**Project kick-off: heavy-lift folding hexacopter**

We are starting work on a six-rotor surveillance drone. The customer is an observation-flight operator that flies its own aircraft from vans and repairs them at its own base. Its present drones either can't lift its cameras or won't go into the van in one piece. We plan 120 aircraft a year.

**What it must do**
- Carry 4.8 kg of payload under the aircraft. The operator's cameras clamp onto two round 12 mm rails at 155 mm centres and need 180 mm of clear rail. They draw up to 6 A at 12 V and send video over Ethernet.
- Hover for 24 minutes with that payload, at an average of 2.8 kW from a 44.4 V supply.
- Give at least twice the take-off weight in thrust, for gusts and quick stops.
- Keep position and heading when one satellite receiver fails.

**Handling**
- Two people lift it out of the van. Ready to fly, without payload, it weighs no more than 25 kg.
- Stowed, with batteries in, it stands in a rack cell 900 mm wide, 900 mm deep and 900 mm high.
- Open, it works from a pad 3 m square.
- Opening, folding and changing batteries need no tools.

**Rough use**
- It survives a level landing at 1.5 m/s and flies again.
- It flies in dry weather, often from dusty ground.
- A short circuit in one motor's supply or in the payload must not cut power to anything else.
- The operator replaces a damaged blade, arm or landing leg with hand tools, without sending the aircraft back.

Materials, processes and suppliers are open. Please come back with a layout, the load cases behind it, and a plain verdict on each target above, including any that you can't meet.

---

**What the numbers ask for**

I budget 20.2 kg ready to fly, so 25 kg with payload. Adding up pieces in laminate and aluminium gives me 22.8 kg before cables, so I size the loads for 27.6 kg at take-off. Each rotor then carries 27.6 × 9.81 / 6 = 45 N in hover. Twice the weight needs 90 N; I design for 110 N.

Large, slow propellers save power, but the rack cell limits them. A 3 m pad would admit 970 mm propellers. Their arms would be about 190 mm longer, and an arm that hangs down when folded needs a hub as much higher. The folded aircraft would stand about 1,000 mm tall, against 900 allowed. With 600 mm propellers the ideal hover power rises by 780/600, or 30%. I settle on 780 mm. The rotors stand about 826 mm apart, which leaves 45 mm between discs and a span of 2,430 mm.

**Which way the arms fold**

The rotor is 595 mm from its fold, and the fold is 240 mm from the centre. Swung level round the hub, the rotor would still be √(240² + 595²) = 642 mm out, far too wide. Folded up, the arm would reach about 1.3 m. Folded down by 90°, opposite arms measure about 760 mm across. That sets the hub's height: with its middle at 697 mm, the folded motor mounts end 8 mm higher than the tops of the skid sleeves. The legs stand on two flats of the hexagon, between the arms.

**Hub and hinges**

At full thrust an arm puts 110 N × 0.649 m = 71 N m into its four-screw group at the hub. A single 6 mm plate would take that in bending, with a second moment of only 18 mm⁴ per mm of width. Two 3 mm plates with a 50 mm gap have about 4,200, so I use those. The moment becomes 71.4 / 0.053 = 1.35 kN of push and pull in their planes. They are routed phenolic laminate, which insulates the power board standing between them and weighs about half as much as aluminium.

A milled 7075 cage spaces the plates at each corner and holds a milled 7075 arm socket on a 6 mm steel pin in bronze bushes. Thrust presses the socket's horn against the cage's roof, 41 mm above the pin: 110 × 0.595 / 0.041 = 1.6 kN. No hand-tightened part carries this. The lock is a knurled M8 screw with a conical nose, and the socket has a seat for each end of the fold. Each seat lies 0.1 mm off the screw, so the cone draws the arm onto its stop. A small keeper screw makes it captive after three turns.

The lock does hold the arm up against its own weight. About 1.4 kg at half a metre is 7 N m, or 290 N at the lock's 24 mm radius.

The arm tube is 30 × 1 mm 7075, sawn and drilled. At the socket's mouth it sees 110 × 535 / 639 = 92 MPa, and the rotor rises about 8 mm. It is cross-bolted at both ends, clamped in the socket and strapped to a milled motor mount.

**Rotors and blades**

I estimate 1.7 N m at 2,060 rpm for 45 N, and 4.3 N m at 3,250 rpm for 110 N. A bought 81 × 20 stator and magnet set gives 0.095 N m/A, so the controller's 45 A limit gives 4.3 N m; its rated torque is 2.5 N m. It drives the propeller directly. Two 6901 bearings carry the shaft, and a screwed retainer below them takes the thrust.

The blades must fold too. At top speed a blade of 0.08 kg, centred about 0.18 m out, pulls 0.08 × 0.18 × 340² = 1.7 kN. An 8 mm tapped pin held in an upper and a lower yoke takes this in double shear, at about 28 MPa. A wave washer gives 0.2 N m of friction, enough to hold a blade's own weight, 0.08 × 9.81 × 0.15 = 0.12 N m. With two spare propellers for each aircraft, a year needs 8 × 2 × 120 = 1,920 twisted blades, which justifies two injection moulds for PA6-GF30. The yokes, cages, sockets and mounts stay milled at this volume, with rounded inside corners to suit the cutter.

**Landing**

At 1.5 m/s the gear must take ½ × 27.6 × 1.5² = 31 J. Each side has one 25 × 1 mm 7075 leg, splayed 15°, on an 18 × 1.5 mm skid. I size the structure for a hard landing with 1.1 kN a side. The leg then sees about 420 MPa, against some 500 MPa yield, and gives 15 mm if its skid can slide 56 mm outwards: ½ × 1.1 × 15 × 2 = 17 J, a landing at about 1.1 m/s. On flat ground the skid and its foam sleeves add little, because the fitting at the skid's middle touches down after 4 mm. On uneven ground, with only the sleeves supported, the skid sees 425 MPa; a wall of 1 mm would see 586 MPa and bend. A milled block between the plates spreads each leg's moment to both.

**Power, leads and receivers**

Two bought 22.2 V, 32 Ah packs in series give 44.4 V and 1,420 Wh. They slide into a laminate bay under the hub. Their plugs on the hub's sides are the isolator. Every motor has its own 60 A fuse, and three converters have a fused feed each, one for the payload alone.

The arm's leads run inside the tube. A wave of slack in the hub gives up the 40 mm that a fold draws, rubber lines the socket, and nylon sleeves cover the cross bolts.

Three receivers with compasses stand 174 mm above the deck, away from main leads that carry up to 235 A. Upright, they make the aircraft 916 mm tall, so their masts fold too. A knurled collar locks each mast at both ends. Folded height is then 809 mm, at the box lid's screws.

**Assembly and repair**

The bottom plate comes first, with bay posts, leg blocks, cages, standoffs and converters. Side panels drop into slots and the top plate traps them. The power board goes in through a hatch opening in the avionics box's floor. Bay, legs and complete arms follow, then the arm plugs through the same opening, the box, masts, propellers and packs.

To change an arm, the operator opens lid and hatch, unplugs the leads, turns back the lock, and removes a clip and the pin. A damaged blade is changed with its whole propeller, which two screws in the lower yoke hold on the motor. A leg comes away with its skid after one cross bolt and one pinch screw.

**Check against the brief**

- Payload of 4.8 kg on 12 mm rails at 155 mm: met, with 209 mm clear between the rail stops. In a hard landing, 2.2 kN on 27.6 kg or 80 m/s², each rail sees 2.4 × 80 × 235 / 4 / 88 = 128 MPa, against some 500. Supply: met, 7 A at the socket, with Ethernet.
- 24 minutes at 2.8 kW: missed on my cautious estimate, which is 4.8 kW and about 15 minutes at 27.6 kg, with 15% left in the packs. The target needs the blades to reach the torque I assume. A thrust stand must decide. By that estimate mine don't, so I need more efficient ones before ordering moulds, or must ask the operator to accept shorter flights.
- 44.4 V: met.
- Twice the weight in thrust: to be tested. Six times 110 N gives 2.4; a lower estimate of 59 kg of lift gives 2.1, or just under 2 if cables and dampers bring the aircraft to its full 25 kg before payload. At that weight the blades must lift more, or the aircraft must be lightened.
- One receiver lost: three are fitted; to be tested in flight.
- 25 kg: to be weighed. I expect 20.2 to 22.8 kg, plus cables in the heavier case and eight dampers in both. The heavier case leaves 2.2 kg for them all.
- Rack cell: met, about 760 mm across and 809 mm high. Pad: met, 2,430 mm.
- No tools: met; locks, collars, door screws and plugs all work by hand.
- Landing at 1.5 m/s: missed. By my sum the legs reach yield at about 1.3 m/s, and ground that stops the skids from sliding outwards leaves even less give. Each leg needs a spring damper that takes its share of the 31 J without sliding; its stroke must be worked out and drop-tested. It mustn't sink under the parked aircraft, whose folded motor mounts clear the skid sleeves by only 8 mm. In a hard landing the arms' inertia also loads each lock seat with about 2.3 kN, nearly all of it on one end of the hinge pin, which could bend; the pin's diameter must be worked out for this, then tested.
- Short circuits: to be tested. Each motor and the payload have a fuse of their own, but the supply dips until it blows, and a pack's protection board that trips first would cut all power. The boards must be set slower than the fuses, and the dip compared with the converters' lowest input. The fan and radio share a converter, so the fan needs a fuse of its own.
- Dry, dusty sites: to be tested. The box is fan-cooled and vented, so rain and fine dust can enter. Fan and vents need dust filters, with the cooling worked out to suit.
- Repair with hand tools: met. A new blade alone would have to be matched by weight, and its propeller balanced on a bench. So I supply spare propellers ready balanced, one of each hand with every aircraft, to be changed whole with their two yoke screws. The play on the motor's spigot puts a propeller at most 0.025 mm off centre, which at top speed pulls only 0.24 × 0.000025 × 340² = 0.7 N.

Of four more weak spots, I accept only the last two. An arm that is let fall brings an estimated 8 J to its folded stop and would bend the cage's lip, so it must be lowered by hand. It could also crush a finger, so each hinge needs a damper, still to be sized, that slows the fall. The packs are in series, so losing one loses all power and drops the aircraft. Two 44.4 V, 16 Ah packs in parallel hold the same 1,420 Wh; each must be kept from feeding a failed neighbour, and be able to land the aircraft alone. The model below has none of these changes yet; the blades, the packs, both kinds of damper, the hinge pins, the dust filters and the fan's fuse hold up its release. Strap screws take only 0.5 N m before they dent the tube. Motors and propellers need balancing by hand on our bench, each on its own.

design.py (build123d, millimetres) builds the pieces and their assembly, and ends with product, the parts list, where each made piece names the folder of its shop programs. Its other words: bodies: what moves as one, the first standing still; joins: how the copies of a body hold; joints: a tree, each at 0 in the pose drawn; stops: copies that meet at the end of a range; cables: drawn only; order: each copy with the way it comes from, and how far; show: about six seconds of the product at work; carries: the load of its use; yearly: how many are made in a year; spec: the ratings, loads, sizes and flows of such a product; drives: what moves each axis; tools: tool points with their payload; balances: it walks, flies, swims or balances. Part 1 of 3:

FILE: design.py
"""Heavy-lift folding hexacopter: plate hub, six folding arms with direct-drive rotors, avionics box, battery bay and T-skids."""

import functools
import math

from build123d import *


# ---------------------------------------------------------------- shop standards
PITCH = {3: 0.5, 4: 0.7, 5: 0.8, 8: 1.25}
CLEAR = {3: 3.4, 4: 4.5, 5: 5.5}
CUT_R = 5.2  # inside corners of the milled fittings
LEAD_IN = 0.5
TUBE_PLAY = 0.1
CROSS_D = 3.2  # holes of the M3 cross bolts
UP, DOWN = (0, 0, 1), (0, 0, -1)
ON_FLOOR = (Align.CENTER, Align.CENTER, Align.MIN)

# ---------------------------------------------------------------- hub
ARMS = range(6)
HUB_Z, HUB_GAP, PLATE_T = 697, 50, 3  # high enough for the folded motors to pass over the skids
HUB_APOTHEM, EAR_R, EAR_W = 190, 213, 58
HUB_FLOOR = HUB_Z - HUB_GAP / 2
HUB_UNDER = HUB_FLOOR - PLATE_T
HUB_ROOF = HUB_Z + HUB_GAP / 2
DECK = HUB_ROOF + PLATE_T
WALL_T, TAB_W, TAB_H, SLOT_W, RELIEF_D = 2, 30, 2.8, 2.2, 3.2
PANEL_R, PANEL_L, PANEL_TABS = 183, 146, (-45, 45)
STANDOFF_D, STANDOFF_AT, PANEL_POST_R = 6, (165, 45), 178
PLAIN_SIDES = (60, 120, 240, 300)
HATCH_WAY = 56  # cable way into the box
HATCH_SIZE, HATCH_CORNER, HATCH_OPENING, HATCH_POST_R = (164, 164), 40, 154, 86  # this hatch in the box's floor opens on the power board and its plugs
PRESS_NUT_HOLE, PRESS_NUT_D, PRESS_NUT_H = 4.2, 5.6, 1.5  # M3 threads under the top plate
INLET_WINDOW, INLET_TONGUE, INLET_SCREWS = (27, 13.5), (24, 10.5), (-18.5, 18.5)  # QS8 panel socket

# ---------------------------------------------------------------- arm hinge
PIVOT_R, PIVOT_DROP, PIVOT_D = 240, 18, 6
DIHEDRAL, FOLD = 5, 90
CAGE_REAR, CAGE_FRONT, CAGE_W, CAGE_IN, CAGE_ROOF, CAGE_CORNER = -81, 7, 54, 38, 4, 6.2
CAGE_RELIEF, CAGE_RELIEF_TO = (48, 26), -24  # between their threads the cheeks are thinned from inside
CAGE_SCREWS = [(x, y) for x in (-76, -35) for y in (-23, 23)]
CAGE_LIP = -13  # front edge of the floor, the stop of the folded arm
CAGE_TOP_WINDOWS = [(-100, -44, 32), (-27, -4, 26)]  # from, to, width
CAGE_FLOOR_WINDOWS = [(-75, -28, 28)]
CAGE_SIDE_WINDOWS, CAGE_WINDOW_R = [(-70, -41, 36), (-29, -11, 30)], 8.5
THREAD_L = 9
LOCK_AT, LOCK_M, LOCK_KNOB, LOCK_KNOB_L, LOCK_BOSS, LOCK_BOSS_H = (6, 5), 8, 14, 6, 15, 8
LOCK_CONE, LOCK_NOSE_D, LOCK_NOSE, LOCK_DRAW, SEAT_PILOT = 60, 6, 3, 0.1, (2.5, 6)  # the nose at the socket's face, its depth, and how far its seats lie off it
LOCK_TURNS, LOCK_GAP, LOCK_NECK, LOCK_MOUTH, KEEPER_IN = 3, 1, 4.6, (8.5, 5), 3  # the keeper screw stands in the neck
PELLET_D, PELLET_DEPTH, PELLET_AT = 2.5, 2.5, 5.2
HEEL_L, LUG_W, LUG_T = 6, 11, 5  # the lug behind the socket has the seat that locks the folded arm
BUSH_D, BUSH_L, BUSH_FLANGE, BUSH_FLANGE_T = 8, 10, 12, 0.9
PIN_HEAD, PIN_HEAD_T, PIN_TAIL, PIN_PLAY = 11, 3, 3, 0.07
TUBE_RISE = 19  # tube axis over the pivot
SOCKET_W, SOCKET_BOSS, SOCKET_SEAT, SOCKET_BLOCK, SOCKET_L, SLEEVE_D, CABLE_WAY = 36, 7, 14, 30, 60, 35, 19
SOCKET_CROSS, SOCKET_PINCH = 24, (44, 54)
SOCKET_FORK, SOCKET_FORK_Z = (-14, 27, 15), -17.5  # the belly is hollow between the bushes: from, to, width, and its roof
WAY_LINER, BOLT_SLEEVE_D, BOLT_SLEEVE_L = 16, 5, 27.5  # rubber and nylon keep the leads off the socket's edges and the cross bolts
KEEL_W, KEEL_H, PINCH_IN, SPOT_D, SPOT_DEPTH = 14, 8.5, 4.5, 6.5, 1
SLIT_W, SAW_D, SAW_OFF = 1.2, 40, 7

# ---------------------------------------------------------------- arm and motor mount
ARM_L, TUBE_D, TUBE_WALL = 595, 30, 1
MOUNT_TOP, MOUNT_BOTTOM, MOUNT_W, MOUNT_NOSE, MOUNT_TAIL, CRADLE_W = 4, -22, 54, 44, -102, 36
TUBE_END, MOUNT_CROSS, COAX_AT, COAX_D = -50, -83, -73, 6
TUBE_L = ARM_L + TUBE_END - SOCKET_SEAT
STRAP_AT, STRAP_Y, STRAP_W, STRAP_T, STRAP_GAP, STRAP_EAR = (-97, -57), 21.5, 10, 3, 1, 8
STRAP_SCREWS = [(x, s * STRAP_Y) for x in STRAP_AT for s in (-1, 1)]
TRAY_FROM, TRAY_WALL, TRAY_FLOOR, TRAY_MOUTH, COLUMN_R = -46, 2, 2, 24, 3.8
CRADLE_POCKET, CRADLE_POCKET_Y, CRADLE_POCKET_DEPTH = (-100, -48, 7), 13, 8  # two pockets under the cradle: from, to, width
PLATE_SCREWS = [(x, y) for x in (-40, 40) for y in (-23, 23)]
MOTOR_PLATE_T, MOTOR_PLATE_HOLE, PHASE_AT, PHASE_HOLE, PHASE_SLOT = 4, 20, 33, 9, 6
ESC_SIZE, ESC_AT, ESC_SCREWS, PAD_T = (58, 34, 15), 0, (-22, 22), 0.5
PHASE_BLOCK, PHASE_PITCH, PHASE_D, BULLET_D, BULLET_L, BULLET_SLEEVE = (8, 20, 6.5), 6, 3.5, 3.5, 7, (5.2, 13)  # the motor's three plugs
POST_M, POST_PITCH, POST_STUD, POST_L, POST_TOP, POST_FOOT = 10, 1, 6.5, 78, 19, 13
SMA_D, SMA_PITCH, SMA_L, ANTENNA_L = 6.35, 0.706, 26, 170  # SMA, 1/4-36
JACK_M, JACK_PITCH, JACK_THREAD, JACK_CRIMP, POST_BORE, POST_STEP = 8, 1, 7, (4, 8), 5.65, 45  # the lead's small plug passes the post's bore

# ---------------------------------------------------------------- motor: 81 x 20 outrunner, 36 slots, 42 poles
MOTOR_D, MOTOR_H = 91, 40
BASE_D, BASE_T, BASE_BOSS, BASE_BOSS_H, STATOR_STEP, STATOR_SEAT, BASE_H, BASE_BORE = 88, 3, 50, 8, 36, 32, 30, 21
MOTOR_PCD, BASE_VENT = 40, (27, 39.5, 9)  # vents: inner radius, outer radius, spoke
BEARING_ID, BEARING_OD, BEARING_W, RACE_D = 12, 24, 6, 15.8  # 6901
BEARING_AT = (4, BASE_H - BEARING_W)
SHAFT_PLAY, SPACER_PLAY = 0.01, 0.5  # the inner rings slide on the shaft and stay clear of their spacer, so that the wave washer loads the balls
SHAFT_D = BEARING_ID - SHAFT_PLAY
STATOR_D, STATOR_Z, STATOR_H, SLOTS, POLES, AIR_GAP = 81, 9, 20, 36, 42, 0.5
RING_ID, RING_Z, RING_H = 88, 6, 29
WAVE_T, BELL_UNDER, BELL_RIM, BELL_FLAT, BELL_VENT, BELL_SPOKES = 0.5, 32.5, 36.5, 48, (24, 41, 11), 6
PROP_PCD, SPIGOT_D, SPIGOT_H = 24, 15, 2  # propeller seat, 2 x M4 on 24
RETAINER_T, SHAFT_BORE = 2, (8, 21)
PRESS, SHAFT_PRESS, RUN, BOND = 0.04, 0.05, 0.05, 0.025  # the bell is warmed to 120 C to take its shaft

# ---------------------------------------------------------------- propeller
BLADE_PIVOT, BLADE_PIN_D, ROOT_R, ROOT_T, ROOT_L = 34, 8, 16, 6, 10
YOKE_T, YOKE_END, YOKE_DISC, YOKE_BAR, UPPER_T, UPPER_SEAT = 6, 10, 19, 11, 5.5, 3.5
WASHER_D, WASHER_T, PIN_FLANGE, PIN_FLANGE_T = 20, 0.5, 11, 1.5
BLOCK_W, BLOCK_PLAY = 15, 0.2
GATE_FLAT = ROOT_R - 1  # the gate's vestige, 0.5 high at most, stands on this flat, inside the circle that the root sweeps
BLADE_FLOAT, SPRING_D, SPRING_SEAT = 0.2, 16, 0.5  # the upper yoke seats on the pins, and a wave washer in it gives each blade its friction
WASHER_TOP = YOKE_T + ROOT_T + 2 * WASHER_T
UPPER_Z = WASHER_TOP + BLADE_FLOAT
BLADE_SWING = 90 + math.degrees(BLOCK_PLAY / (BLOCK_W / 2))
BLADE_ROWS = [  # span, leading edge y and z, trailing edge y and z, thickness, camber
    (ROOT_L, ROOT_R, 0, -ROOT_R, 0, ROOT_T, 0),
    (22, 17, 0.5, -21, -2.5, 5.6, 0.5),
    (38, 18, 1.5, -29, -8, 5.2, 1.5),
    (54, 19, 2, -38, -13, 5, 2.5),
    (70, 20, 2, -47, -16.5, 4.8, 3),
    (86, 20.5, 2, -51, -18, 4.6, 3.4),
    (104, 21, 2, -52, -18, 4.5, 3.5),
    (126, 21, 2, -51, -17.5, 4.4, 3.5),
    (150, 21, 2, -47.5, -16, 4.2, 3.3),
    (180, 21, 2, -41, -13.5, 4, 3),
    (214, 20.5, 2, -34, -11, 3.7, 2.6),
    (250, 20, 2, -28, -8, 3.3, 2.2),
    (284, 19.5, 2, -23, -5.5, 3, 1.9),
    (312, 18.5, 2, -19.5, -4, 2.7, 1.6),
    (330, 17.5, 2, -18, -3.5, 2.5, 1.4),
    (340, 15, 1.5, -18, -4, 2.3, 1.2),
    (346, 6, -1, -18.5, -5.5, 2, 0.9),
    (351, -4, -5, -19.5, -8, 1.7, 0.5),
    (356, -15, -10, -21, -11, 1.3, 0.1),
]
NOSE_LAND, TAIL_LAND = 1.1, 0.9
YOKE_POSE = (87, 87, 94, 104, 83, 90)
BLADE_POSE = ((6.5, 8), (1, 3), (0, 8), (-1, -9), (5, 5), (-3, 2))

# ---------------------------------------------------------------- avionics box
LID_W, LID_L, LID_T, LID_SLOT, BOX_H, BOX_X, BOX_Y = 190, 296, 2.5, 1.5, 79, 91, 144
BOX_SIDE_TABS, BOX_END_TABS = (-100, 0, 100), (-50, 50)
BOX_POST_D, BOX_POSTS = 8, [(x, y) for x in (-86.5, 86.5) for y in (-137, 0, 137)]
LEAD_HOLE, SIDE_LEAD, BACK_LEAD = 8, (-22, 14), (0, 30)
SWITCH_AT, SWITCH_D, STUB_AT = (-71, 17), 12, (-120, 45)
FAN_AT, FAN_SIZE, FAN_HOLES, FAN_BORE = (-52, 40), 40, 32, 37  # 40 mm fan in the far wall
VENTS, VENT_SIZE = [(30 + 8 * i, 40) for i in range(6)], (4, 36)
TRAY_SIZE, DAMPER_H, DAMPERS = (70, 116), 15, [(x, y) for x in (-26, 26) for y in (-48, 48)]
DAMPER_D, DAMPER_WALL, DAMPER_NECK = 17, 0.8, 7  # 4 x 0.3 N/mm under 0.1 kg ring at 17 Hz, half the rotors' 34 Hz in hover
FC_SIZE, FC_SCREWS = (44, 90, 22), [(x, y) for x in (-15, 15) for y in (-36, 36)]
RADIO_SIZE, RADIO_Y, RADIO_FLANGE, RADIO_SCREWS = (76, 50, 20), 108, (94, 2), [(x, y) for x in (-43, 43) for y in (-19, 19)]
ARMING_SIZE, ARMING_T, ARMING_Y, ARMING_HOLES = (100, 44), 1.6, -108, [(x, y) for x in (-45, 45) for y in (-17, 17)]
ARMING_OUTS, ARMING_PLUGS = [-27.5 + 11 * k for k in ARMS], 6
SPACER_H = 10

# ---------------------------------------------------------------- power
PDB_D, PDB_T, PDB_HOLE_R, OUTLET_R = 132, 2, 57, 50
PDB_HOLE_ANGLES = (60, 120, 240, 300)
TERMINALS, TERMINAL_SIZE = [(0, 0), (-37, 180)], (13, 13, 8)  # plus and minus: x, and the way the lug points
TERMINAL_PINS = (5, 2.54, 1.5)  # rows, pitch, hole
LUG_PALM, LUG_BARREL, LUG_REACH = (11, 2), (7.5, 12), 20  # M5 ring lug for 8 AWG
FEED_R, FEED_ANGLES, SENSE_R, SENSE_ANGLE = 42, (60, 120, 300), 46.5, 240
XT60, XT60_PITCH, XT60_HOLE = (16, 15.6, 8.2), 7.2, 2.7
CONVERTER_SIZE, CONVERTER_R, CONVERTER_SCREWS = (30, 60, 15), 112, (-24, 24)
PAYLOAD_PORT, PAYLOAD_PORT_D = (22, -133), 16  # GX16, behind the packs' stops at the bay's closed end

# ---------------------------------------------------------------- GNSS masts
MASTS = [(133, 0, 0), (-133, 0, 180), (0, 168, 0)]  # x, y, the way it folds
FOOT_HOLES, FOOT_LOBE, FOOT_T, FOOT_SCALLOP, FORK, MAST_PIVOT = 12, 4.5, 5, 8, 14, 25
FOOT_SCREWS = [(x * FOOT_HOLES, y * FOOT_HOLES) for x in (-1, 1) for y in (-1, 1)]
KNUCKLE_D, KNUCKLE_H, TONGUE_T, TONGUE_TO, ROD_FROM = 12, 35, 6, 9.8, 15
ROD_D, ROD_L, SEAT_D, SEAT_T, SEAT_BOSS, SEAT_H, SEAT_BORE = 8, 130, 36, 2.5, 12, 17, 13
MAST_PIN, MAST_PIN_FIT, MAST_PLAY, FORK_CORNER, TIE_AT, PUCK_LEAD = 4, 0.03, 0.2, 1.5, 65, 3
COLLAR_D, COLLAR_H, COLLAR_PITCH, COLLAR_TURNS, KNUCKLE_THREAD, KNUCKLE_NECK = 16, 9, 1, 3, (6, 20), 10.5
PUCK_D, PUCK_H = 80, 17
SEAT_Z = ROD_FROM + ROD_L - SEAT_BORE

# ---------------------------------------------------------------- battery bay
BAY_H, BAY_X, BAY_Y, BAY_FLOOR_SIZE, BAY_TABS = 146, 95, 146, (200, 300), (-100, 100)
BAY_FLOOR = HUB_UNDER - BAY_H
BAY_POST, BAY_POSTS, DOOR_SCREWS = 8, [(x, y) for x in (-89.5, 89.5) for y in (-142, 0, 142)], (25, 121)
PACK_SIZE, PACK_CORNER, PACK_PAD, PACK_HANDLE = (78, 220, 110), 4, 3, (15, 28, 60)
GUIDE_Y, GUIDE_T, STOP_X, STOP_W, STOP_H, STOP_Z, FOAM_SQUEEZE = (-62, 62), 15, 66, 34, 100, 4, 0.5
PACK_LEAD, PACK_LEAD_Z, DOOR_NOTCH = (55, 100), 132, (20, 130)  # the packs' leads drop into two open notches of the door: width, and height of their centre
DOOR_TABS, DOOR_GAP, DOOR_SILL = (-55, 55), 5.5, 6  # the door stands in the floor on two tabs, and lifts out
RAIL_D, RAIL_L, RAIL_PITCH, RAIL_DROP, HANGER_Y = 12, 254, 155, 19, 117.5  # payload rails, 12 at 155 centres
RAIL_STOP, RAIL_STOP_T, GROMMET_LIP = 18, 8, 1.5  # a bolted stop against each hanger's inner side
HANGER_W, HANGER_T, HANGER_THREAD, HANGER_BORE, HANGER_SCREWS = 22, 7, 6, 16, (-7, 7)
HANGERS = [(x * RAIL_PITCH / 2, y * HANGER_Y) for x in (-1, 1) for y in (-1, 1)]

# ---------------------------------------------------------------- landing gear
LEG_X, SPLAY, LEG_D, LEG_BOSS, LEG_FLATS = 118, 15, 25, 31, 29.2
LEG_FLANGE, LEG_FLANGE_W, LEG_FLANGE_Z, LEG_SEAT, LEG_SOCKET_L, LEG_CROSS, LEG_PINCH = (-18, 25), 54, -13, 14, 55, 26, 47
LEG_SCREWS = [(x, y) for x in (-11, 14) for y in (-22, 22)]
LEG_BLOCK, LEG_TUNNEL, LEG_BLOCK_ROOF, LEG_BLOCK_SIDE = (-17, 20), (36, 42), (-10, 13, 32), (-5.5, 8.5, 30)
SKID_D, SKID_WALL, SKID_L, SKID_SLEEVE_D, SKID_SLEEVE_L, SKID_SLEEVE_CAP = 18, 1.5, 650, 34, 152, 12
SLEEVE_GROOVES, GROOVE_W, GROOVE_DEPTH = [24 + 27 * i for i in range(4)], 5, 1.5
TEE_BARREL, TEE_L, TEE_BLOCK, TEE_H, TEE_CROSS = 24, 52, 13, 48, 36
LEG_AXIS = (HUB_UNDER - SKID_SLEEVE_D / 2) / math.cos(math.radians(SPLAY))
LEG_L = 647
TEE_SEAT = LEG_AXIS - LEG_SEAT - LEG_L


# ================================================================ features that recur
def polar(r, angle):
    return r * math.cos(math.radians(angle)), r * math.sin(math.radians(angle))


def turned(x, y, angle):
    c, s = polar(1, angle)
    return x * c - y * s, x * s + y * c


def bolt_circle(d, count, start=0):
    return [polar(d / 2, start + 360 * i / count) for i in range(count)]


def heading(k):
    return -90 + 60 * k


def drill(at, along, d, depth):
    with Locations(Plane(at, z_dir=along)):
        Cylinder(d / 2, depth, align=ON_FLOOR, mode=Mode.SUBTRACT)


def tap(at, along, m, depth):
    """A blind thread, with three pitches of tap drill under it."""
    drill(at, along, m, depth)
    drill(at, along, m - PITCH[m], depth + 3 * PITCH[m])


def lead_in(at, along, d):
    with Locations(Plane(at, z_dir=along)):
        Cone(d / 2 + LEAD_IN, d / 2, LEAD_IN, align=ON_FLOOR, mode=Mode.SUBTRACT)


def section(points):
    """Half the section of a turned piece, as (radius, z)."""
    with BuildSketch(Plane.XZ) as half:
        with BuildLine():
            Polyline(*points, close=True)
        make_face()
    return half.sketch


def revolved(points):
    with BuildPart() as piece:
        revolve(section(points), Axis.Z)
    return piece.part


def near(vertices, *points):
    return [min(vertices, key=lambda v: math.hypot(v.X - x, v.Y - y)) for x, y in points]


def vent_sketch(inner, outer, spoke, count, corner):
    """Windows between straight spokes; one window lies on +x."""
    with BuildSketch() as vents:
        Circle(outer)
        Circle(inner, mode=Mode.SUBTRACT)
        with PolarLocations(outer / 2 + 1, count, 180 / count):
            Rectangle(outer, spoke, mode=Mode.SUBTRACT)
        fillet(vents.vertices(), corner)
    return vents.sketch


def clamp_sketch(d, flats=None):
    """A clamp's boss with its pinch keel toward +x."""
    with BuildSketch() as boss:
        Circle(d / 2)
        Rectangle(d / 2 + KEEL_H, KEEL_W, align=(Align.MIN, Align.CENTER))
        fillet(near(boss.vertices(), (d / 2 - 2, KEEL_W / 2), (d / 2 - 2, -KEEL_W / 2)), CUT_R)
        fillet(boss.vertices().group_by(Axis.X)[-1], 1)
        if flats:
            Rectangle(3 * d, flats, mode=Mode.INTERSECT)
    return boss.sketch


def pinch(x, z):
    """An M3 pinch screw across a keel: spot face and clearance on +y, thread on -y."""
    drill((x, KEEL_W / 2 - SPOT_DEPTH, z), (0, 1, 0), SPOT_D, 8)
    drill((x, 0, z), (0, 1, 0), CLEAR[3], KEEL_W)
    drill((x, 0, z), (0, -1, 0), 3, KEEL_W)


def sheet(outline, thickness, holes=(), slots=()):
    """A routed panel. holes: (x, y, d); slots for tabs: (x, y, angle)."""
    with BuildPart() as panel:
        with BuildSketch():
            add(outline)
            for x, y, d in holes:
                with Locations((x, y)):
                    Circle(d / 2, mode=Mode.SUBTRACT)
            for x, y, angle in slots:
                with Locations((x, y)):
                    SlotCenterToCenter(TAB_W - 0.6, SLOT_W, rotation=angle, mode=Mode.SUBTRACT)
        extrude(amount=thickness)
    return panel.part


def rounded(size, r):
    with BuildSketch() as outline:
        RectangleRounded(*size[:2], r)
    return outline.sketch


def wall_sketch(length, height, tabs, top=TAB_H):
    """A wall with tabs on both long edges, relieved at their roots."""
    with BuildSketch() as wall:
        Rectangle(length, height, align=(Align.CENTER, Align.MIN))
        with Locations(*[(x, -TAB_H) for x in tabs]):
            Rectangle(TAB_W, TAB_H + height + top, align=(Align.CENTER, Align.MIN))
        with Locations(*[(x + s * (TAB_W + RELIEF_D) / 2, y) for x in tabs for s in (-1, 1) for y in (0, height)]):
            Circle(RELIEF_D / 2, mode=Mode.SUBTRACT)
    return wall.sketch


def tube(d, length, cross=(), axis=(0, 1, 0), wall=TUBE_WALL):
    """A sawn tube along z, with cross holes."""
    with BuildPart() as piece:
        with BuildSketch():
            Circle(d / 2)
            Circle(d / 2 - wall, mode=Mode.SUBTRACT)
        extrude(amount=length)
        for z in cross:
            drill(Vector(0, 0, z) - Vector(axis) * d, axis, CROSS_D, 2 * d)
    return piece.part


def sized(points, d):
    return [(x, y, d) for x, y in points]


# ================================================================ hub
HUB_CAGE_SCREWS = [turned(PIVOT_R + x, y, heading(k)) for k in ARMS for x, y in CAGE_SCREWS]
HUB_STANDOFFS = [turned(STANDOFF_AT[0], s * STANDOFF_AT[1], 60 * k) for k in ARMS for s in (-1, 1)]
PANEL_POSTS = [polar(PANEL_POST_R, a) for a in PLAIN_SIDES]
HUB_SLOTS = [(*turned(PANEL_R + WALL_T / 2, t, 60 * k), 60 * k + 90) for k in ARMS for t in PANEL_TABS]
HUB_LEG_SCREWS = [(s * (LEG_X + x), s * y) for s in (1, -1) for x, y in LEG_SCREWS]
HUB_MAST_SCREWS = [(mx + x, my + y) for mx, my, _ in MASTS for x, y in FOOT_SCREWS]
HUB_RADIO_SCREWS = [(x, RADIO_Y + y) for x, y in RADIO_SCREWS]
HUB_CONVERTER_SCREWS = [turned(CONVERTER_R, t, a) for a in FEED_ANGLES for t in CONVERTER_SCREWS]
PDB_HOLES = [polar(PDB_HOLE_R, a) for a in PDB_HOLE_ANGLES]
HATCH_POSTS = [polar(HATCH_POST_R, a) for a in PDB_HOLE_ANGLES]
ARMING_POSTS = [(x, ARMING_Y + y) for x, y in ARMING_HOLES]
BOX_SLOTS = [(s * (BOX_X + WALL_T / 2), t, 90) for s in (-1, 1) for t in BOX_SIDE_TABS] + [(t, s * (BOX_Y + WALL_T / 2), 0) for s in (-1, 1) for t in BOX_END_TABS]
BAY_SLOTS = [(s * (BAY_X + WALL_T / 2), t, 90) for s in (-1, 1) for t in BAY_TABS]
FAN_SCREWS = [(FAN_AT[0] + x * FAN_HOLES / 2, FAN_AT[1] + y * FAN_HOLES / 2) for x in (-1, 1) for y in (-1, 1)]
BAY_HANGER_SCREWS = [(x + t, y) for x, y in HANGERS for t in HANGER_SCREWS]
DOOR_SLOTS = [(t, BAY_Y + WALL_T / 2, 0) for t in DOOR_TABS]
PACK_X = PACK_SIZE[0] / 2
SENSE_AT = polar(SENSE_R, SENSE_ANGLE)


def hub_sketch():
    with BuildSketch() as outline:
        RegularPolygon(HUB_APOTHEM, 6, major_radius=False, rotation=30)
        with PolarLocations(EAR_R + 10, 6, 30):
            Rectangle(20, EAR_W, mode=Mode.SUBTRACT)
        with PolarLocations(EAR_R - 20, 6, 30):
            Rectangle(40, EAR_W)
        fillet(outline.vertices(), 4)
    return outline.sketch


def make_bottom_plate():
    m4 = HUB_CAGE_SCREWS + BAY_POSTS + HUB_LEG_SCREWS
    m3 = HUB_STANDOFFS + HATCH_POSTS + PANEL_POSTS + HUB_CONVERTER_SCREWS + PDB_HOLES
    return sheet(hub_sketch(), PLATE_T, sized(m4, CLEAR[4]) + sized(m3, CLEAR[3]) + [(*PAYLOAD_PORT, 10)], HUB_SLOTS + BAY_SLOTS)


def make_top_plate():
    m4 = HUB_CAGE_SCREWS + BOX_POSTS + HUB_LEG_SCREWS
    m3 = HUB_STANDOFFS + HATCH_POSTS + PANEL_POSTS + ARMING_POSTS
    return sheet(hub_sketch(), PLATE_T, sized(m4, CLEAR[4]) + sized(m3, CLEAR[3]) + sized(HUB_MAST_SCREWS + HUB_RADIO_SCREWS, PRESS_NUT_HOLE) + [(0, 0, HATCH_OPENING)], HUB_SLOTS + BOX_SLOTS)


def make_power_hatch():
    return sheet(rounded(HATCH_SIZE, HATCH_CORNER), WALL_T, sized(HATCH_POSTS, CLEAR[3]) + sized(DAMPERS, DAMPER_NECK) + [(0, 0, HATCH_WAY)])


def make_hub_panel():
    return sheet(wall_sketch(PANEL_L, HUB_GAP, PANEL_TABS), WALL_T)


def make_inlet_panel():
    with BuildSketch() as outline:
        add(wall_sketch(PANEL_L, HUB_GAP, PANEL_TABS))
        with Locations((0, HUB_GAP / 2)):
            RectangleRounded(*INLET_WINDOW, 2, mode=Mode.SUBTRACT)
    return sheet(outline.sketch, WALL_T, [(x, HUB_GAP / 2, CLEAR[3]) for x in INLET_SCREWS])


def post(d, length, m):
    c = 0.3
    with BuildPart() as piece:
        revolve(section([(0, 0), (d / 2 - c, 0), (d / 2, c), (d / 2, length - c), (d / 2 - c, length), (0, length)]), Axis.Z)
        tap((0, 0, 0), UP, m, THREAD_L)
        tap((0, 0, length), DOWN, m, THREAD_L)
    return piece.part


def make_hub_standoff():
    return post(STANDOFF_D, HUB_GAP, 3)


# ================================================================ arm hinge
def in_socket(x, z, fold=0):
    """Where a point of the cage lies in the socket's side view, with the arm folded so far."""
    u, w = turned(x, z + PIVOT_DROP, fold - DIHEDRAL)
    return u, w - TUBE_RISE


LOCK_LAG = math.degrees(LOCK_DRAW / math.hypot(LOCK_AT[0], LOCK_AT[1] + PIVOT_DROP))
LOCK_SEATS = [in_socket(*LOCK_AT, fold) for fold in (-LOCK_LAG, FOLD + LOCK_LAG)]  # each a little off the screw, whose cone so draws horn or heel onto its stop
CHEEK = (CAGE_W - CAGE_IN) / 2
BOSS_TOP = CAGE_W / 2 + LOCK_BOSS_H
KEEPER_AT = (LOCK_AT[0], BOSS_TOP - KEEPER_IN, LOCK_AT[1] + LOCK_BOSS / 2)
CONE_SLOPE = math.tan(math.radians(LOCK_CONE / 2))
SEAT_MOUTH = LOCK_NOSE_D + 2 * LOCK_DRAW
SOCKET_KEEL = SLEEVE_D / 2 + KEEL_H
LEG_KEEL = LEG_BOSS / 2 + KEEL_H


def cage_side_sketch():
    with BuildSketch() as side:
        with Locations((CAGE_REAR, 0)):
            Rectangle(CAGE_FRONT - CAGE_REAR, HUB_GAP, align=(Align.MIN, Align.CENTER))
        fillet(near(side.vertices(), (CAGE_FRONT, -HUB_GAP / 2)), CAGE_FRONT)
    return side.sketch


def window_sketch(windows, r):
    with BuildSketch() as cut:
        for start, end, width in windows:
            with Locations(((start + end) / 2, 0)):
                RectangleRounded(end - start, width, r)
    return cut.sketch


def cage_fork_sketch():
    relief = 3.2
    with BuildSketch() as fork:
        add(window_sketch([(CAGE_LIP, CAGE_FRONT + 14, CAGE_IN)], relief))
        with Locations(*[(CAGE_LIP + relief, s * (CAGE_IN / 2 - relief)) for s in (-1, 1)]):
            SlotCenterToCenter(2 * relief, 2 * relief)
    return fork.sketch


def lock_boss_sketch():
    with BuildSketch() as boss:
        with Locations(LOCK_AT):
            Rectangle(LOCK_BOSS, LOCK_BOSS)
    return boss.sketch


def make_hinge_cage():
    """Origin over the pivot, half way between the hub plates; x points out along the arm."""
    top = HUB_GAP / 2
    with BuildPart() as cage:
        extrude(Plane.XZ * cage_side_sketch(), CAGE_W / 2, both=True)
        extrude(Plane.YZ * rounded((CAGE_IN, HUB_GAP - 2 * CAGE_ROOF), CAGE_CORNER), 100, both=True, mode=Mode.SUBTRACT)
        extrude(Plane.YZ.offset(CAGE_REAR) * rounded(CAGE_RELIEF, CAGE_CORNER), CAGE_RELIEF_TO - CAGE_REAR, mode=Mode.SUBTRACT)
        extrude(Plane.XZ * window_sketch(CAGE_SIDE_WINDOWS, CAGE_WINDOW_R), CAGE_W, both=True, mode=Mode.SUBTRACT)
        extrude(window_sketch(CAGE_TOP_WINDOWS, 4), top, mode=Mode.SUBTRACT)
        extrude(window_sketch(CAGE_FLOOR_WINDOWS, 4), -top, mode=Mode.SUBTRACT)
        extrude(cage_fork_sketch(), -top, mode=Mode.SUBTRACT)
        for x, y in CAGE_SCREWS:
            tap((x, y, top), DOWN, 4, THREAD_L)
            tap((x, y, -top), UP, 4, THREAD_L)
        drill((0, -CAGE_W / 2, -PIVOT_DROP), (0, 1, 0), PIVOT_D, CAGE_W)
        lead_in((0, CAGE_W / 2, -PIVOT_DROP), (0, -1, 0), PIVOT_D)
        extrude(Plane.XZ.offset(-BOSS_TOP) * lock_boss_sketch(), LOCK_BOSS_H + CHEEK)
        drill((LOCK_AT[0], 0, LOCK_AT[1]), (0, 1, 0), LOCK_M, CAGE_W)
        drill((LOCK_AT[0], BOSS_TOP, LOCK_AT[1]), (0, -1, 0), *LOCK_MOUTH)
        drill(KEEPER_AT, DOWN, 3, LOCK_BOSS / 2)
    return cage.part


def socket_side_sketch():
    """The horn on top takes the thrust against the cage's roof; the heel below meets its floor when folded; the lug behind carries the lock's second seat."""
    horn, root = in_socket(CAGE_FRONT, HUB_GAP / 2), in_socket(CAGE_FRONT, 12.5)
    stop = Vector(in_socket(CAGE_LIP, -HUB_GAP / 2, FOLD))
    pivot = Vector(0, -TUBE_RISE)
    reach = stop - pivot
    touch = pivot + Vector(polar(SOCKET_BOSS, math.degrees(math.atan2(reach.Y, reach.X) - math.acos(SOCKET_BOSS / reach.length))))
    heel = stop + (stop - touch).normalized() * HEEL_L
    back, belly, nape = (-SOCKET_BOSS, root[1]), (SOCKET_BLOCK - 4, -SOCKET_KEEL - 0.5), (SOCKET_BLOCK - 4, SOCKET_W / 2)
    u, w = LOCK_SEATS[1]
    with BuildSketch() as side:
        with BuildLine():
            Polyline(touch, heel, (heel.X + 4, heel.Y), belly, (SOCKET_BLOCK, belly[1]), (SOCKET_BLOCK, nape[1]), nape, (horn[0] + 5, horn[1]), horn, root, back, (-SOCKET_BOSS, w), pivot, close=True)
        make_face()
        with Locations(pivot):
            Circle(SOCKET_BOSS)
        with Locations((u / 2, w)):
            SlotCenterToCenter(-u, LUG_W)
        fillet(near(side.vertices(), root, belly, nape, (-SOCKET_BOSS, w + LUG_W / 2), (-SOCKET_BOSS, w - LUG_W / 2)), CUT_R)
        fillet(near(side.vertices(), back), 2)
    return side.sketch


def socket_end_sketch():
    return Plane((SOCKET_BLOCK, 0, 0), x_dir=DOWN, z_dir=(1, 0, 0)) * clamp_sketch(SLEEVE_D)


SOCKET_SAW = (SOCKET_PINCH[0] + 4, -SOCKET_KEEL - SAW_OFF)


def make_arm_socket():
    """Origin on the tube's axis, over the pivot."""
    half = SOCKET_W / 2
    with BuildPart() as socket:
        extrude(Plane.XZ * socket_side_sketch(), half, both=True)
        with Locations((-SOCKET_BOSS, half - LUG_T, 0)):
            Box(SOCKET_L, SOCKET_L, 2 * SOCKET_L, align=(Align.MAX, Align.MAX, Align.CENTER), mode=Mode.SUBTRACT)
        extrude(Plane.XY.offset(SOCKET_FORK_Z) * window_sketch([SOCKET_FORK], CUT_R), -SOCKET_L, mode=Mode.SUBTRACT)
        extrude(socket_end_sketch(), SOCKET_L - SOCKET_BLOCK, dir=(1, 0, 0))
        drill((SOCKET_SEAT, 0, 0), (1, 0, 0), TUBE_D + TUBE_PLAY, SOCKET_L)
        lead_in((SOCKET_L, 0, 0), (-1, 0, 0), TUBE_D + TUBE_PLAY)
        drill((-SOCKET_BOSS, 0, 0), (1, 0, 0), CABLE_WAY, SOCKET_L)
        drill((0, -half, -TUBE_RISE), (0, 1, 0), BUSH_D, SOCKET_W)
        drill((SOCKET_CROSS, -half, 0), (0, 1, 0), CROSS_D, SOCKET_W)
        for u, w in LOCK_SEATS:
            drill((u, half, w), (0, -1, 0), *SEAT_PILOT)
            with Locations(Plane((u, half, w), z_dir=(0, -1, 0))):
                Cone(SEAT_MOUTH / 2, 0, SEAT_MOUTH / 2 / CONE_SLOPE, align=ON_FLOOR, mode=Mode.SUBTRACT)
        with BuildSketch(Plane.XZ):
            with Locations((SOCKET_SAW[0] + SAW_D / 2, SOCKET_SAW[1])):
                SlotCenterToCenter(SAW_D, SAW_D)
        extrude(amount=SLIT_W / 2, both=True, mode=Mode.SUBTRACT)
        for x in SOCKET_PINCH:
            pinch(x, PINCH_IN - SOCKET_KEEL)
    return socket.part


def make_pivot_bush():
    r, bore = (BUSH_D + PRESS) / 2, PIVOT_D / 2
    return revolved([(bore, BUSH_FLANGE_T), (BUSH_FLANGE / 2, BUSH_FLANGE_T), (BUSH_FLANGE / 2, 0), (r, 0), (r, 0.5 - BUSH_L), (r - 0.3, -BUSH_L), (bore, -BUSH_L)])


CLIP_GROOVE, CLIP_T = 5, 0.7  # DIN 6799 5
PIN_GRIP = CAGE_W + 0.1


def make_pivot_pin():
    r, g, end = (PIVOT_D - PIN_PLAY) / 2, CLIP_GROOVE / 2, -PIN_GRIP - PIN_TAIL
    return revolved([(0, PIN_HEAD_T), (PIN_HEAD / 2 - 0.8, PIN_HEAD_T), (PIN_HEAD / 2, PIN_HEAD_T - 0.8), (PIN_HEAD / 2, 0), (r, 0), (r, -PIN_GRIP), (g, -PIN_GRIP),
                     (g, -PIN_GRIP - CLIP_T - 0.05), (r, -PIN_GRIP - CLIP_T - 0.05), (r, end + LEAD_IN), (r - LEAD_IN, end), (0, end)])


LOCK_THREAD = ((LOCK_M - LOCK_NOSE_D) / 2 / CONE_SLOPE, KEEPER_AT[1] - 1.5 - SOCKET_W / 2 - LOCK_TURNS * PITCH[LOCK_M])
KNOB_AT = BOSS_TOP - SOCKET_W / 2 + LOCK_GAP
LOCK_TOP = KNOB_AT + LOCK_KNOB_L
PELLET = Plane((LOCK_M / 2 - PELLET_DEPTH, 0, PELLET_AT), z_dir=(1, 0, 0))


def make_lock_screw():
    """A captive knurled M8 screw; z = 0 on the socket's face. Its cone leaves the seat after 2.4 turns, and at 3 the thread's end meets the keeper, with all of the thread still engaged."""
    k, m, neck, (start, end) = LOCK_KNOB / 2, LOCK_M / 2, LOCK_NECK / 2, LOCK_THREAD
    with BuildPart() as lock:
        revolve(section([(0, LOCK_TOP), (k - 0.8, LOCK_TOP), (k, LOCK_TOP - 0.8), (k, KNOB_AT), (neck, KNOB_AT), (neck, end), (m, end), (m, start),
                         (LOCK_NOSE_D / 2 - LOCK_NOSE * CONE_SLOPE, -LOCK_NOSE), (0, -LOCK_NOSE)]), Axis.Z)
        drill(PELLET.origin, PELLET.z_dir, PELLET_D, PELLET_DEPTH)
    return lock.part


def make_lock_pellet():
    """Nylon that stands in the thread's grooves, so that the screw doesn't shake loose."""
    with BuildPart() as pellet:
        Cylinder((PELLET_D + PRESS) / 2, PELLET_DEPTH - 0.25, align=ON_FLOOR)
    return pellet.part


# ================================================================ arm and motor mount
TUBE_CROSS = (SOCKET_CROSS - SOCKET_SEAT, TUBE_L + MOUNT_CROSS - TUBE_END)
TUBE_COAX = TUBE_L + COAX_AT - TUBE_END


def make_arm_tube():
    with BuildPart() as arm:
        add(tube(TUBE_D, TUBE_L, TUBE_CROSS))
        drill((0, 0, TUBE_COAX), (1, 0, 0), COAX_D, TUBE_D)  # antenna lead or drain
    return arm.part


def mount_sketch():
    shoulder = STRAP_AT[1] - STRAP_W / 2
    with BuildSketch() as plan:
        with Locations(((shoulder + MOUNT_NOSE) / 2, 0)):
            RectangleRounded(MOUNT_NOSE - shoulder, MOUNT_W, 3)
        with Locations((MOUNT_TAIL, 0)):
            Rectangle(-MOUNT_TAIL, CRADLE_W, align=(Align.MIN, Align.CENTER))
        with Locations((STRAP_AT[0], 0)):
            SlotCenterToCenter(2 * STRAP_Y, STRAP_W, rotation=90)
        fillet(near(plan.vertices(), *[(x, s * CRADLE_W / 2) for x in (shoulder, STRAP_AT[0] + STRAP_W / 2) for s in (-1, 1)]), 3.2)
    return plan.sketch


def tray_sketch():
    end = MOUNT_NOSE - TRAY_WALL
    with BuildSketch() as tray:
        with Locations(((TRAY_FROM + end) / 2, 0)):
            Rectangle(end - TRAY_FROM, MOUNT_W - 2 * TRAY_WALL)
        with Locations(*[(x + math.copysign(10 - COLUMN_R, x), y + math.copysign(10 - COLUMN_R, y)) for x, y in PLATE_SCREWS]):
            RectangleRounded(20, 20, 2, mode=Mode.SUBTRACT)
        fillet([v for v in tray.vertices() if abs(v.Y) > MOUNT_W / 2 - TRAY_WALL - 0.1 or not TRAY_FROM + 0.1 < v.X < end - 0.1], 3.2)
    return tray.sketch


def cradle_pocket_sketch():
    start, end, width = CRADLE_POCKET
    with BuildSketch() as pockets:
        with Locations(*[((start + end) / 2, s * CRADLE_POCKET_Y) for s in (-1, 1)]):
            SlotOverall(end - start, width)
    return pockets.sketch


def make_motor_mount():
    """Origin where the motor's axis meets the tube's: a cradle for the tube and a tray for the speed controller."""
    height = MOUNT_TOP - MOUNT_BOTTOM
    with BuildPart() as mount:
        extrude(Plane.XY.offset(MOUNT_BOTTOM) * mount_sketch(), height)
        extrude(Plane.XY.offset(MOUNT_BOTTOM + TRAY_FLOOR) * tray_sketch(), height, mode=Mode.SUBTRACT)
        extrude(Plane.XY.offset(MOUNT_BOTTOM) * cradle_pocket_sketch(), CRADLE_POCKET_DEPTH, mode=Mode.SUBTRACT)
        drill((TUBE_END, 0, 0), (-1, 0, 0), TUBE_D + TUBE_PLAY, 60)
        drill((TUBE_END, 0, 0), (1, 0, 0), TRAY_MOUTH, TRAY_FROM - TUBE_END)
        drill((MOUNT_CROSS, -CRADLE_W / 2, 0), (0, 1, 0), CROSS_D, CRADLE_W)
        drill((COAX_AT, 0, 0), DOWN, POST_M, height)
        for points, d in ((STRAP_SCREWS, CLEAR[4]), (PLATE_SCREWS, CLEAR[3]), ([(ESC_AT + x, 0) for x in ESC_SCREWS], CLEAR[3])):
            for x, y in points:
                drill((x, y, MOUNT_BOTTOM), UP, d, height)
    return mount.part


STRAP_FOOT = MOUNT_TOP + STRAP_GAP


def strap_sketch():
    r = TUBE_D / 2
    with BuildSketch() as arch:
        Circle(r + STRAP_T)
        with Locations((0, STRAP_FOOT)):
            Rectangle(2 * STRAP_Y + STRAP_W, STRAP_EAR, align=(Align.CENTER, Align.MIN))
            Rectangle(60, 30, align=(Align.CENTER, Align.MAX), mode=Mode.SUBTRACT)
        fillet(near(arch.vertices(), (-r, STRAP_FOOT + STRAP_EAR), (r, STRAP_FOOT + STRAP_EAR)), 4)
        fillet(near(arch.vertices(), *[(s * 2 * r, STRAP_FOOT + STRAP_EAR) for s in (-1, 1)]), 1.5)
        Circle(r, mode=Mode.SUBTRACT)
    return arch.sketch


def make_tube_strap():
    """Its screws are drawn up in turn to 0.5 N m, with thread-locker, and its ears stay clear of the mount."""
    with BuildPart() as strap:
        extrude(Plane.YZ * strap_sketch(), STRAP_W / 2, both=True)
        for y in (-STRAP_Y, STRAP_Y):
            drill((0, y, STRAP_FOOT), UP, 4, STRAP_EAR + 1)
    return strap.part


MOTOR_SCREWS = bolt_circle(MOTOR_PCD, 4, 45)


def make_motor_plate():
    with BuildSketch() as outline:
        with Locations((-1, 0)):
            RectangleRounded(2 * MOUNT_NOSE + 2, MOUNT_W, 3)
        with Locations((PHASE_AT, 0)):
            SlotCenterToCenter(PHASE_SLOT, PHASE_HOLE, rotation=90, mode=Mode.SUBTRACT)
    return sheet(outline.sketch, MOTOR_PLATE_T, sized(MOTOR_SCREWS, CLEAR[4]) + sized(PLATE_SCREWS, 3) + [(0, 0, MOTOR_PLATE_HOLE)])


def make_thermal_pad():
    return sheet(rounded(ESC_SIZE, 2), PAD_T, [(x, 0, 4) for x in ESC_SCREWS])


POST_RELIEF, POST_CORE = 2, 8.5


def make_antenna_post():
    """Its short, fine thread is stronger than the hollow stud."""
    m, core = POST_M / 2, POST_CORE / 2
    with BuildPart() as piece:
        revolve(section([(0, POST_STUD), (core, POST_STUD), (m, POST_STUD - 0.75), (m, POST_RELIEF), (core, POST_RELIEF), (core, 0), (POST_TOP / 2, 0), (POST_TOP / 2, -8),
                         (POST_FOOT / 2 + 1.5, -14), (POST_FOOT / 2, -POST_L), (0, -POST_L)]), Axis.Z)
        drill((0, 0, POST_STUD), DOWN, POST_BORE, POST_L + POST_STUD)
        drill((0, 0, -POST_L), UP, JACK_M - JACK_PITCH, POST_STEP)
        drill((0, 0, -POST_L), UP, JACK_M, THREAD_L)
    return piece.part


# ================================================================ motor
def make_motor_base():
    seat, low, high = (BEARING_OD + BOND) / 2, BEARING_AT[0] + BEARING_W, BEARING_AT[1]
    r = (STATOR_SEAT - RUN) / 2
    with BuildPart() as base:
        revolve(section([(seat + LEAD_IN, 0), (BASE_D / 2, 0), (BASE_D / 2, BASE_T), (BASE_BOSS / 2, BASE_T), (BASE_BOSS / 2, BASE_BOSS_H), (STATOR_STEP / 2, BASE_BOSS_H),
                         (STATOR_STEP / 2, STATOR_Z), (r, STATOR_Z), (r, BASE_H - LEAD_IN), (r - LEAD_IN, BASE_H), (seat + LEAD_IN, BASE_H), (seat, BASE_H - LEAD_IN), (seat, high),
                         (BASE_BORE / 2, high), (BASE_BORE / 2, low), (seat, low), (seat, LEAD_IN)]), Axis.Z)
        extrude(vent_sketch(*BASE_VENT, 6, 3.2), BASE_T, mode=Mode.SUBTRACT)
        for x, y in MOTOR_SCREWS:
            drill((x, y, 0), UP, 4, BASE_BOSS_H)
    return base.part


PROP_SCREWS = bolt_circle(PROP_PCD, 2, 90)  # on both sides of the upper yoke's bar, so that a propeller comes off whole
RING_TOP = RING_Z + RING_H
BELL_NOSE = BASE_H + WAVE_T

def make_motor_bell():
    bore, spigot, r = (SHAFT_D - SHAFT_PRESS) / 2, (RING_ID - RUN) / 2, MOTOR_D / 2
    with BuildPart() as bell:
        revolve(section([(bore, BELL_NOSE), (RACE_D / 2, BELL_NOSE), (RACE_D / 2, BELL_UNDER), (spigot - LEAD_IN, BELL_UNDER), (spigot, BELL_UNDER + LEAD_IN), (spigot, RING_TOP), (r, RING_TOP),
                         (r, BELL_RIM), (BELL_FLAT / 2, MOTOR_H), (bore + LEAD_IN, MOTOR_H), (bore, MOTOR_H - LEAD_IN)]), Axis.Z)
        extrude(vent_sketch(*BELL_VENT, BELL_SPOKES, 4), MOTOR_H, mode=Mode.SUBTRACT)
        for x, y in PROP_SCREWS:
            drill((x, y, 0), UP, 4, MOTOR_H)
    return bell.part


def make_rotor_ring():
    r, bore = MOTOR_D / 2, RING_ID / 2
    return revolved([(bore, RING_Z), (r - LEAD_IN, RING_Z), (r, RING_Z + LEAD_IN), (r, RING_TOP), (bore, RING_TOP)])


SHAFT_END, SHAFT_THREAD = BEARING_AT[0], 10


def make_motor_shaft(grinding=0):
    """Its head takes the thrust from the bell and centres the propeller."""
    r, head, top = SHAFT_D / 2, (SPIGOT_D - RUN) / 2, MOTOR_H + SPIGOT_H
    with BuildPart() as shaft:
        revolve(section([(0, SHAFT_END), (r - LEAD_IN, SHAFT_END), (r + grinding, SHAFT_END + LEAD_IN + grinding), (r + grinding, MOTOR_H), (head, MOTOR_H), (head, top - LEAD_IN),
                         (head - LEAD_IN, top), (0, top)]), Axis.Z)
        tap((0, 0, SHAFT_END), UP, 5, SHAFT_THREAD)
        drill((0, 0, top), DOWN, *SHAFT_BORE)
    return shaft.part


def ring(bore, outside, height):
    return revolved([(bore / 2, 0), (outside / 2, 0), (outside / 2, height), (bore / 2, height)])


def make_shaft_retainer():
    """Holds the rotor down against its thrust and carries no torque."""
    return ring(CLEAR[5], RACE_D, RETAINER_T)


SPACER_L = BEARING_AT[1] - BEARING_AT[0] - BEARING_W - SPACER_PLAY


def make_bearing_spacer():
    return ring(BEARING_ID + 0.1, RACE_D - 0.8, SPACER_L)


def make_stator():
    """Laminations with a coil on each tooth."""
    r = STATOR_D / 2
    with BuildPart() as stator:
        with BuildSketch(Plane.XY.offset(STATOR_Z)):
            Circle(r)
            Circle(r - 1.2, mode=Mode.SUBTRACT)
            with PolarLocations(r, SLOTS, 180 / SLOTS):
                Rectangle(4, 1.6, mode=Mode.SUBTRACT)
            with PolarLocations(r - 6.6, SLOTS):
                Rectangle(12, 2.6)
            Circle(r - 11.5)
            Circle(STATOR_SEAT / 2, mode=Mode.SUBTRACT)
            add(vent_sketch(19, 26, 4, 6, 1.5), mode=Mode.SUBTRACT)
        extrude(amount=STATOR_H)
        with BuildSketch(Plane.XY.offset(STATOR_Z - 2.5)):
            with PolarLocations(r - 6.3, SLOTS):
                Rectangle(9, 4.8)
        extrude(amount=STATOR_H + 5)
    return stator.part


def make_magnet_ring():
    with BuildPart() as magnets:
        with BuildSketch(Plane.XY.offset(STATOR_Z)):
            Circle(RING_ID / 2 - RUN)
            Circle(STATOR_D / 2 + AIR_GAP, mode=Mode.SUBTRACT)
            with PolarLocations(STATOR_D / 2 + AIR_GAP, POLES):
                Rectangle(4, 1, mode=Mode.SUBTRACT)
        extrude(amount=STATOR_H)
    return magnets.part


# ================================================================ propeller
BLOCK_L = 2 * (BLADE_PIVOT - ROOT_R - BLOCK_PLAY)
BLOCK_TOP = UPPER_Z - 0.6
BLADE_PINS = [(BLADE_PIVOT, 0), (-BLADE_PIVOT, 0)]


def lower_yoke_sketch():
    with BuildSketch() as plan:
        Circle(YOKE_DISC)
        SlotCenterToCenter(2 * BLADE_PIVOT, 2 * YOKE_END)
        fillet(near(plan.vertices(), *[(x * YOKE_DISC, y * YOKE_END) for x in (-1, 1) for y in (-1, 1)]), 8)
    return plan.sketch


def block_sketch():
    with BuildSketch() as block:
        Rectangle(BLOCK_L, BLOCK_W)
    return block.sketch


def make_lower_yoke():
    """The block in the middle ends the blades' swing."""
    with BuildPart() as yoke:
        extrude(lower_yoke_sketch(), YOKE_T)
        extrude(block_sketch(), BLOCK_TOP)
        drill((0, 0, 0), UP, SPIGOT_D, SPIGOT_H + 0.5)
        for x, y in PROP_SCREWS:
            drill((x, y, 0), UP, CLEAR[4], YOKE_T)
        for x, y in BLADE_PINS:
            drill((x, y, 0), UP, BLADE_PIN_D, YOKE_T)
            drill((x, y, 0), UP, PIN_FLANGE + 0.5, PIN_FLANGE_T)
    return yoke.part


def upper_yoke_sketch():
    with BuildSketch() as bone:
        Rectangle(2 * BLADE_PIVOT, YOKE_BAR)
        with Locations(*BLADE_PINS):
            Circle(YOKE_END)
        fillet([v for v in bone.vertices() if abs(abs(v.Y) - YOKE_BAR / 2) < 0.1], CUT_R)
    return bone.sketch


def make_upper_yoke():
    with BuildPart() as yoke:
        extrude(upper_yoke_sketch(), UPPER_T)
        for x, y in BLADE_PINS:
            drill((x, y, 0), UP, BLADE_PIN_D, UPPER_SEAT)
            drill((x, y, 0), UP, SPRING_D + 0.5, SPRING_SEAT)
            drill((x, y, 0), UP, CLEAR[5], UPPER_T)
    return yoke.part


BLADE_PIN_L = UPPER_Z + UPPER_SEAT


def make_blade_pin():
    fit, run = (BLADE_PIN_D + PRESS) / 2, (BLADE_PIN_D - RUN) / 2
    return revolved([(2.5, 0), (PIN_FLANGE / 2, 0), (PIN_FLANGE / 2, PIN_FLANGE_T), (fit, PIN_FLANGE_T), (fit, YOKE_T - 1), (run, YOKE_T), (run, BLADE_PIN_L - 0.3), (run - 0.3, BLADE_PIN_L), (2.5, BLADE_PIN_L)])


def make_blade_washer():
    return ring(BLADE_PIN_D + 0.2, WASHER_D, WASHER_T)


CHORD_STEPS = (0, 0.04, 0.12, 0.25, 0.4, 0.6, 0.8, 1)


def blade_line(row, side, hand):
    """Points along the chord: side 1 is the back, -1 the face, 0 the camber line."""
    x, nose_y, nose_z, tail_y, tail_z, thick, camber = row
    foil = min((x - ROOT_L) / 28, 1)
    points = []
    for s in CHORD_STEPS:
        land = NOSE_LAND + (TAIL_LAND - NOSE_LAND) * s
        swell = (s ** 0.6 * (1 - s)) / 0.347
        half = (foil * (land + (thick - land) * swell) + (1 - foil) * thick) / 2
        points.append(Vector(x, hand * (nose_y + (tail_y - nose_y) * s), nose_z + (tail_z - nose_z) * s + 4 * camber * s * (1 - s) + side * half))
    return points


def blade_curve(points):
    return Edge.make_spline(points, parameters=list(CHORD_STEPS))


@functools.cache
def blade(hand):
    """Origin on the pivot, half way through the root; hand 1 turns anticlockwise."""
    sections = []
    for row in BLADE_ROWS:
        back, face = blade_line(row, 1, hand), blade_line(row, -1, hand)
        sections.append(Wire([blade_curve(back), Edge.make_line(back[-1], face[-1]), blade_curve(face), Edge.make_line(face[0], back[0])]))
    with BuildPart() as piece:
        with BuildSketch():
            Circle(ROOT_R)
            Rectangle(ROOT_L, 2 * ROOT_R, align=(Align.MIN, Align.CENTER))
            with Locations((ROOT_L, 0)):
                Rectangle(ROOT_R, 2 * ROOT_R, align=(Align.MIN, Align.CENTER), mode=Mode.SUBTRACT)
            with Locations((-GATE_FLAT, 0)):
                Rectangle(ROOT_R, 2 * ROOT_R, align=(Align.MAX, Align.CENTER), mode=Mode.SUBTRACT)
        extrude(amount=ROOT_T / 2, both=True)
        add(Solid.make_loft(sections))
        drill((0, 0, -ROOT_T), UP, BLADE_PIN_D + 0.2, 2 * ROOT_T)
    return piece.part


def make_blade_ccw():
    return blade(1)


def make_blade_cw():
    with BuildPart() as piece:
        add(mirror(blade(1), Plane.XZ, mode=Mode.PRIVATE))
    return piece.part


# ================================================================ avionics box
LID_TAB = LID_SLOT - 0.2


def box_side_sketch():
    return wall_sketch(2 * (BOX_Y + WALL_T), BOX_H, BOX_SIDE_TABS, LID_TAB)


def box_end_sketch():
    return wall_sketch(2 * BOX_X - 0.4, BOX_H, BOX_END_TABS, LID_TAB)


def make_box_right():
    return sheet(box_side_sketch(), WALL_T, [(*SIDE_LEAD, LEAD_HOLE)])


def make_box_left():
    return sheet(box_side_sketch(), WALL_T, [(*SIDE_LEAD, LEAD_HOLE), (*SWITCH_AT, SWITCH_D + 0.2), (*STUB_AT, 6.5)])


def make_box_front():
    return sheet(box_end_sketch(), WALL_T)


def make_box_back():
    with BuildSketch() as outline:
        add(box_end_sketch())
        with Locations(*VENTS):
            SlotOverall(VENT_SIZE[1], VENT_SIZE[0], rotation=90, mode=Mode.SUBTRACT)
        with Locations(FAN_AT):
            add(vent_sketch(7, FAN_BORE / 2, 3, 6, 1.8), mode=Mode.SUBTRACT)
    return sheet(outline.sketch, WALL_T, [(*BACK_LEAD, LEAD_HOLE)] + sized(FAN_SCREWS, CLEAR[3]))


def lid_slot_sketch():
    with BuildSketch() as slots:
        for x, y, angle in BOX_SLOTS:
            with Locations((x, y)):
                SlotCenterToCenter(TAB_W - 0.6, SLOT_W, rotation=angle)
    return slots.sketch


def make_box_lid():
    with BuildPart() as lid:
        add(sheet(rounded((LID_W, LID_L), 2), LID_T, sized(BOX_POSTS, CLEAR[4])))
        extrude(lid_slot_sketch(), LID_SLOT, mode=Mode.SUBTRACT)
    return lid.part


def make_box_post():
    return post(BOX_POST_D, BOX_H, 4)


def make_controller_tray():
    return sheet(rounded(TRAY_SIZE, 6), WALL_T, sized(DAMPERS, DAMPER_NECK) + sized(FC_SCREWS, CLEAR[3]))


def make_arming_board():
    return sheet(rounded(ARMING_SIZE, 2), ARMING_T, sized(ARMING_HOLES, 3.2))


def make_power_board():
    rows, pitch, hole = TERMINAL_PINS
    with BuildSketch() as outline:
        Circle(PDB_D / 2)
        with Locations(*[(x, 0) for x, _ in TERMINALS]), GridLocations(pitch, pitch, rows, rows):
            Circle(hole / 2, mode=Mode.SUBTRACT)
    pins = [turned(OUTLET_R, s * XT60_PITCH / 2, heading(k)) for k in ARMS for s in (-1, 1)]
    return sheet(outline.sketch, PDB_T, sized(PDB_HOLES, 3.2) + sized(pins, XT60_HOLE))


# ================================================================ GNSS masts
def foot_sketch():
    side = 2 * (FOOT_HOLES + FOOT_LOBE)
    with BuildSketch() as cross:
        RectangleRounded(side, side, FOOT_LOBE)
        with PolarLocations(side / 2 + 2.5, 4):
            Circle(FOOT_SCALLOP - 0.5, mode=Mode.SUBTRACT)
    return cross.sketch


def fork_sketch():
    with BuildSketch() as side:
        Rectangle(FORK, MAST_PIVOT + FORK / 2, align=(Align.CENTER, Align.MIN))
        fillet(side.vertices().group_by(Axis.Y)[-1], FORK_CORNER)
    return side.sketch


FORK_SLOT, FORK_FLOOR = TONGUE_T + MAST_PLAY, MAST_PIVOT - KNUCKLE_D / 2
KNUCKLE_RELIEF = 2


def make_mast_foot():
    """The fork is square about its pin: the collar screws down on its top with the mast upright, and on its side with the mast folded."""
    with BuildPart() as foot:
        extrude(foot_sketch(), FOOT_T)
        extrude(Plane.XZ * fork_sketch(), FORK / 2, both=True)
        with Locations((0, 0, FORK_FLOOR)):
            Box(2 * FORK, FORK_SLOT, FORK + 1, align=ON_FLOOR, mode=Mode.SUBTRACT)
        drill((0, -FORK / 2, MAST_PIVOT), (0, 1, 0), MAST_PIN - MAST_PIN_FIT, FORK)
        for x, y in FOOT_SCREWS:
            drill((x, y, 0), UP, CLEAR[3], FOOT_T)
    return foot.part
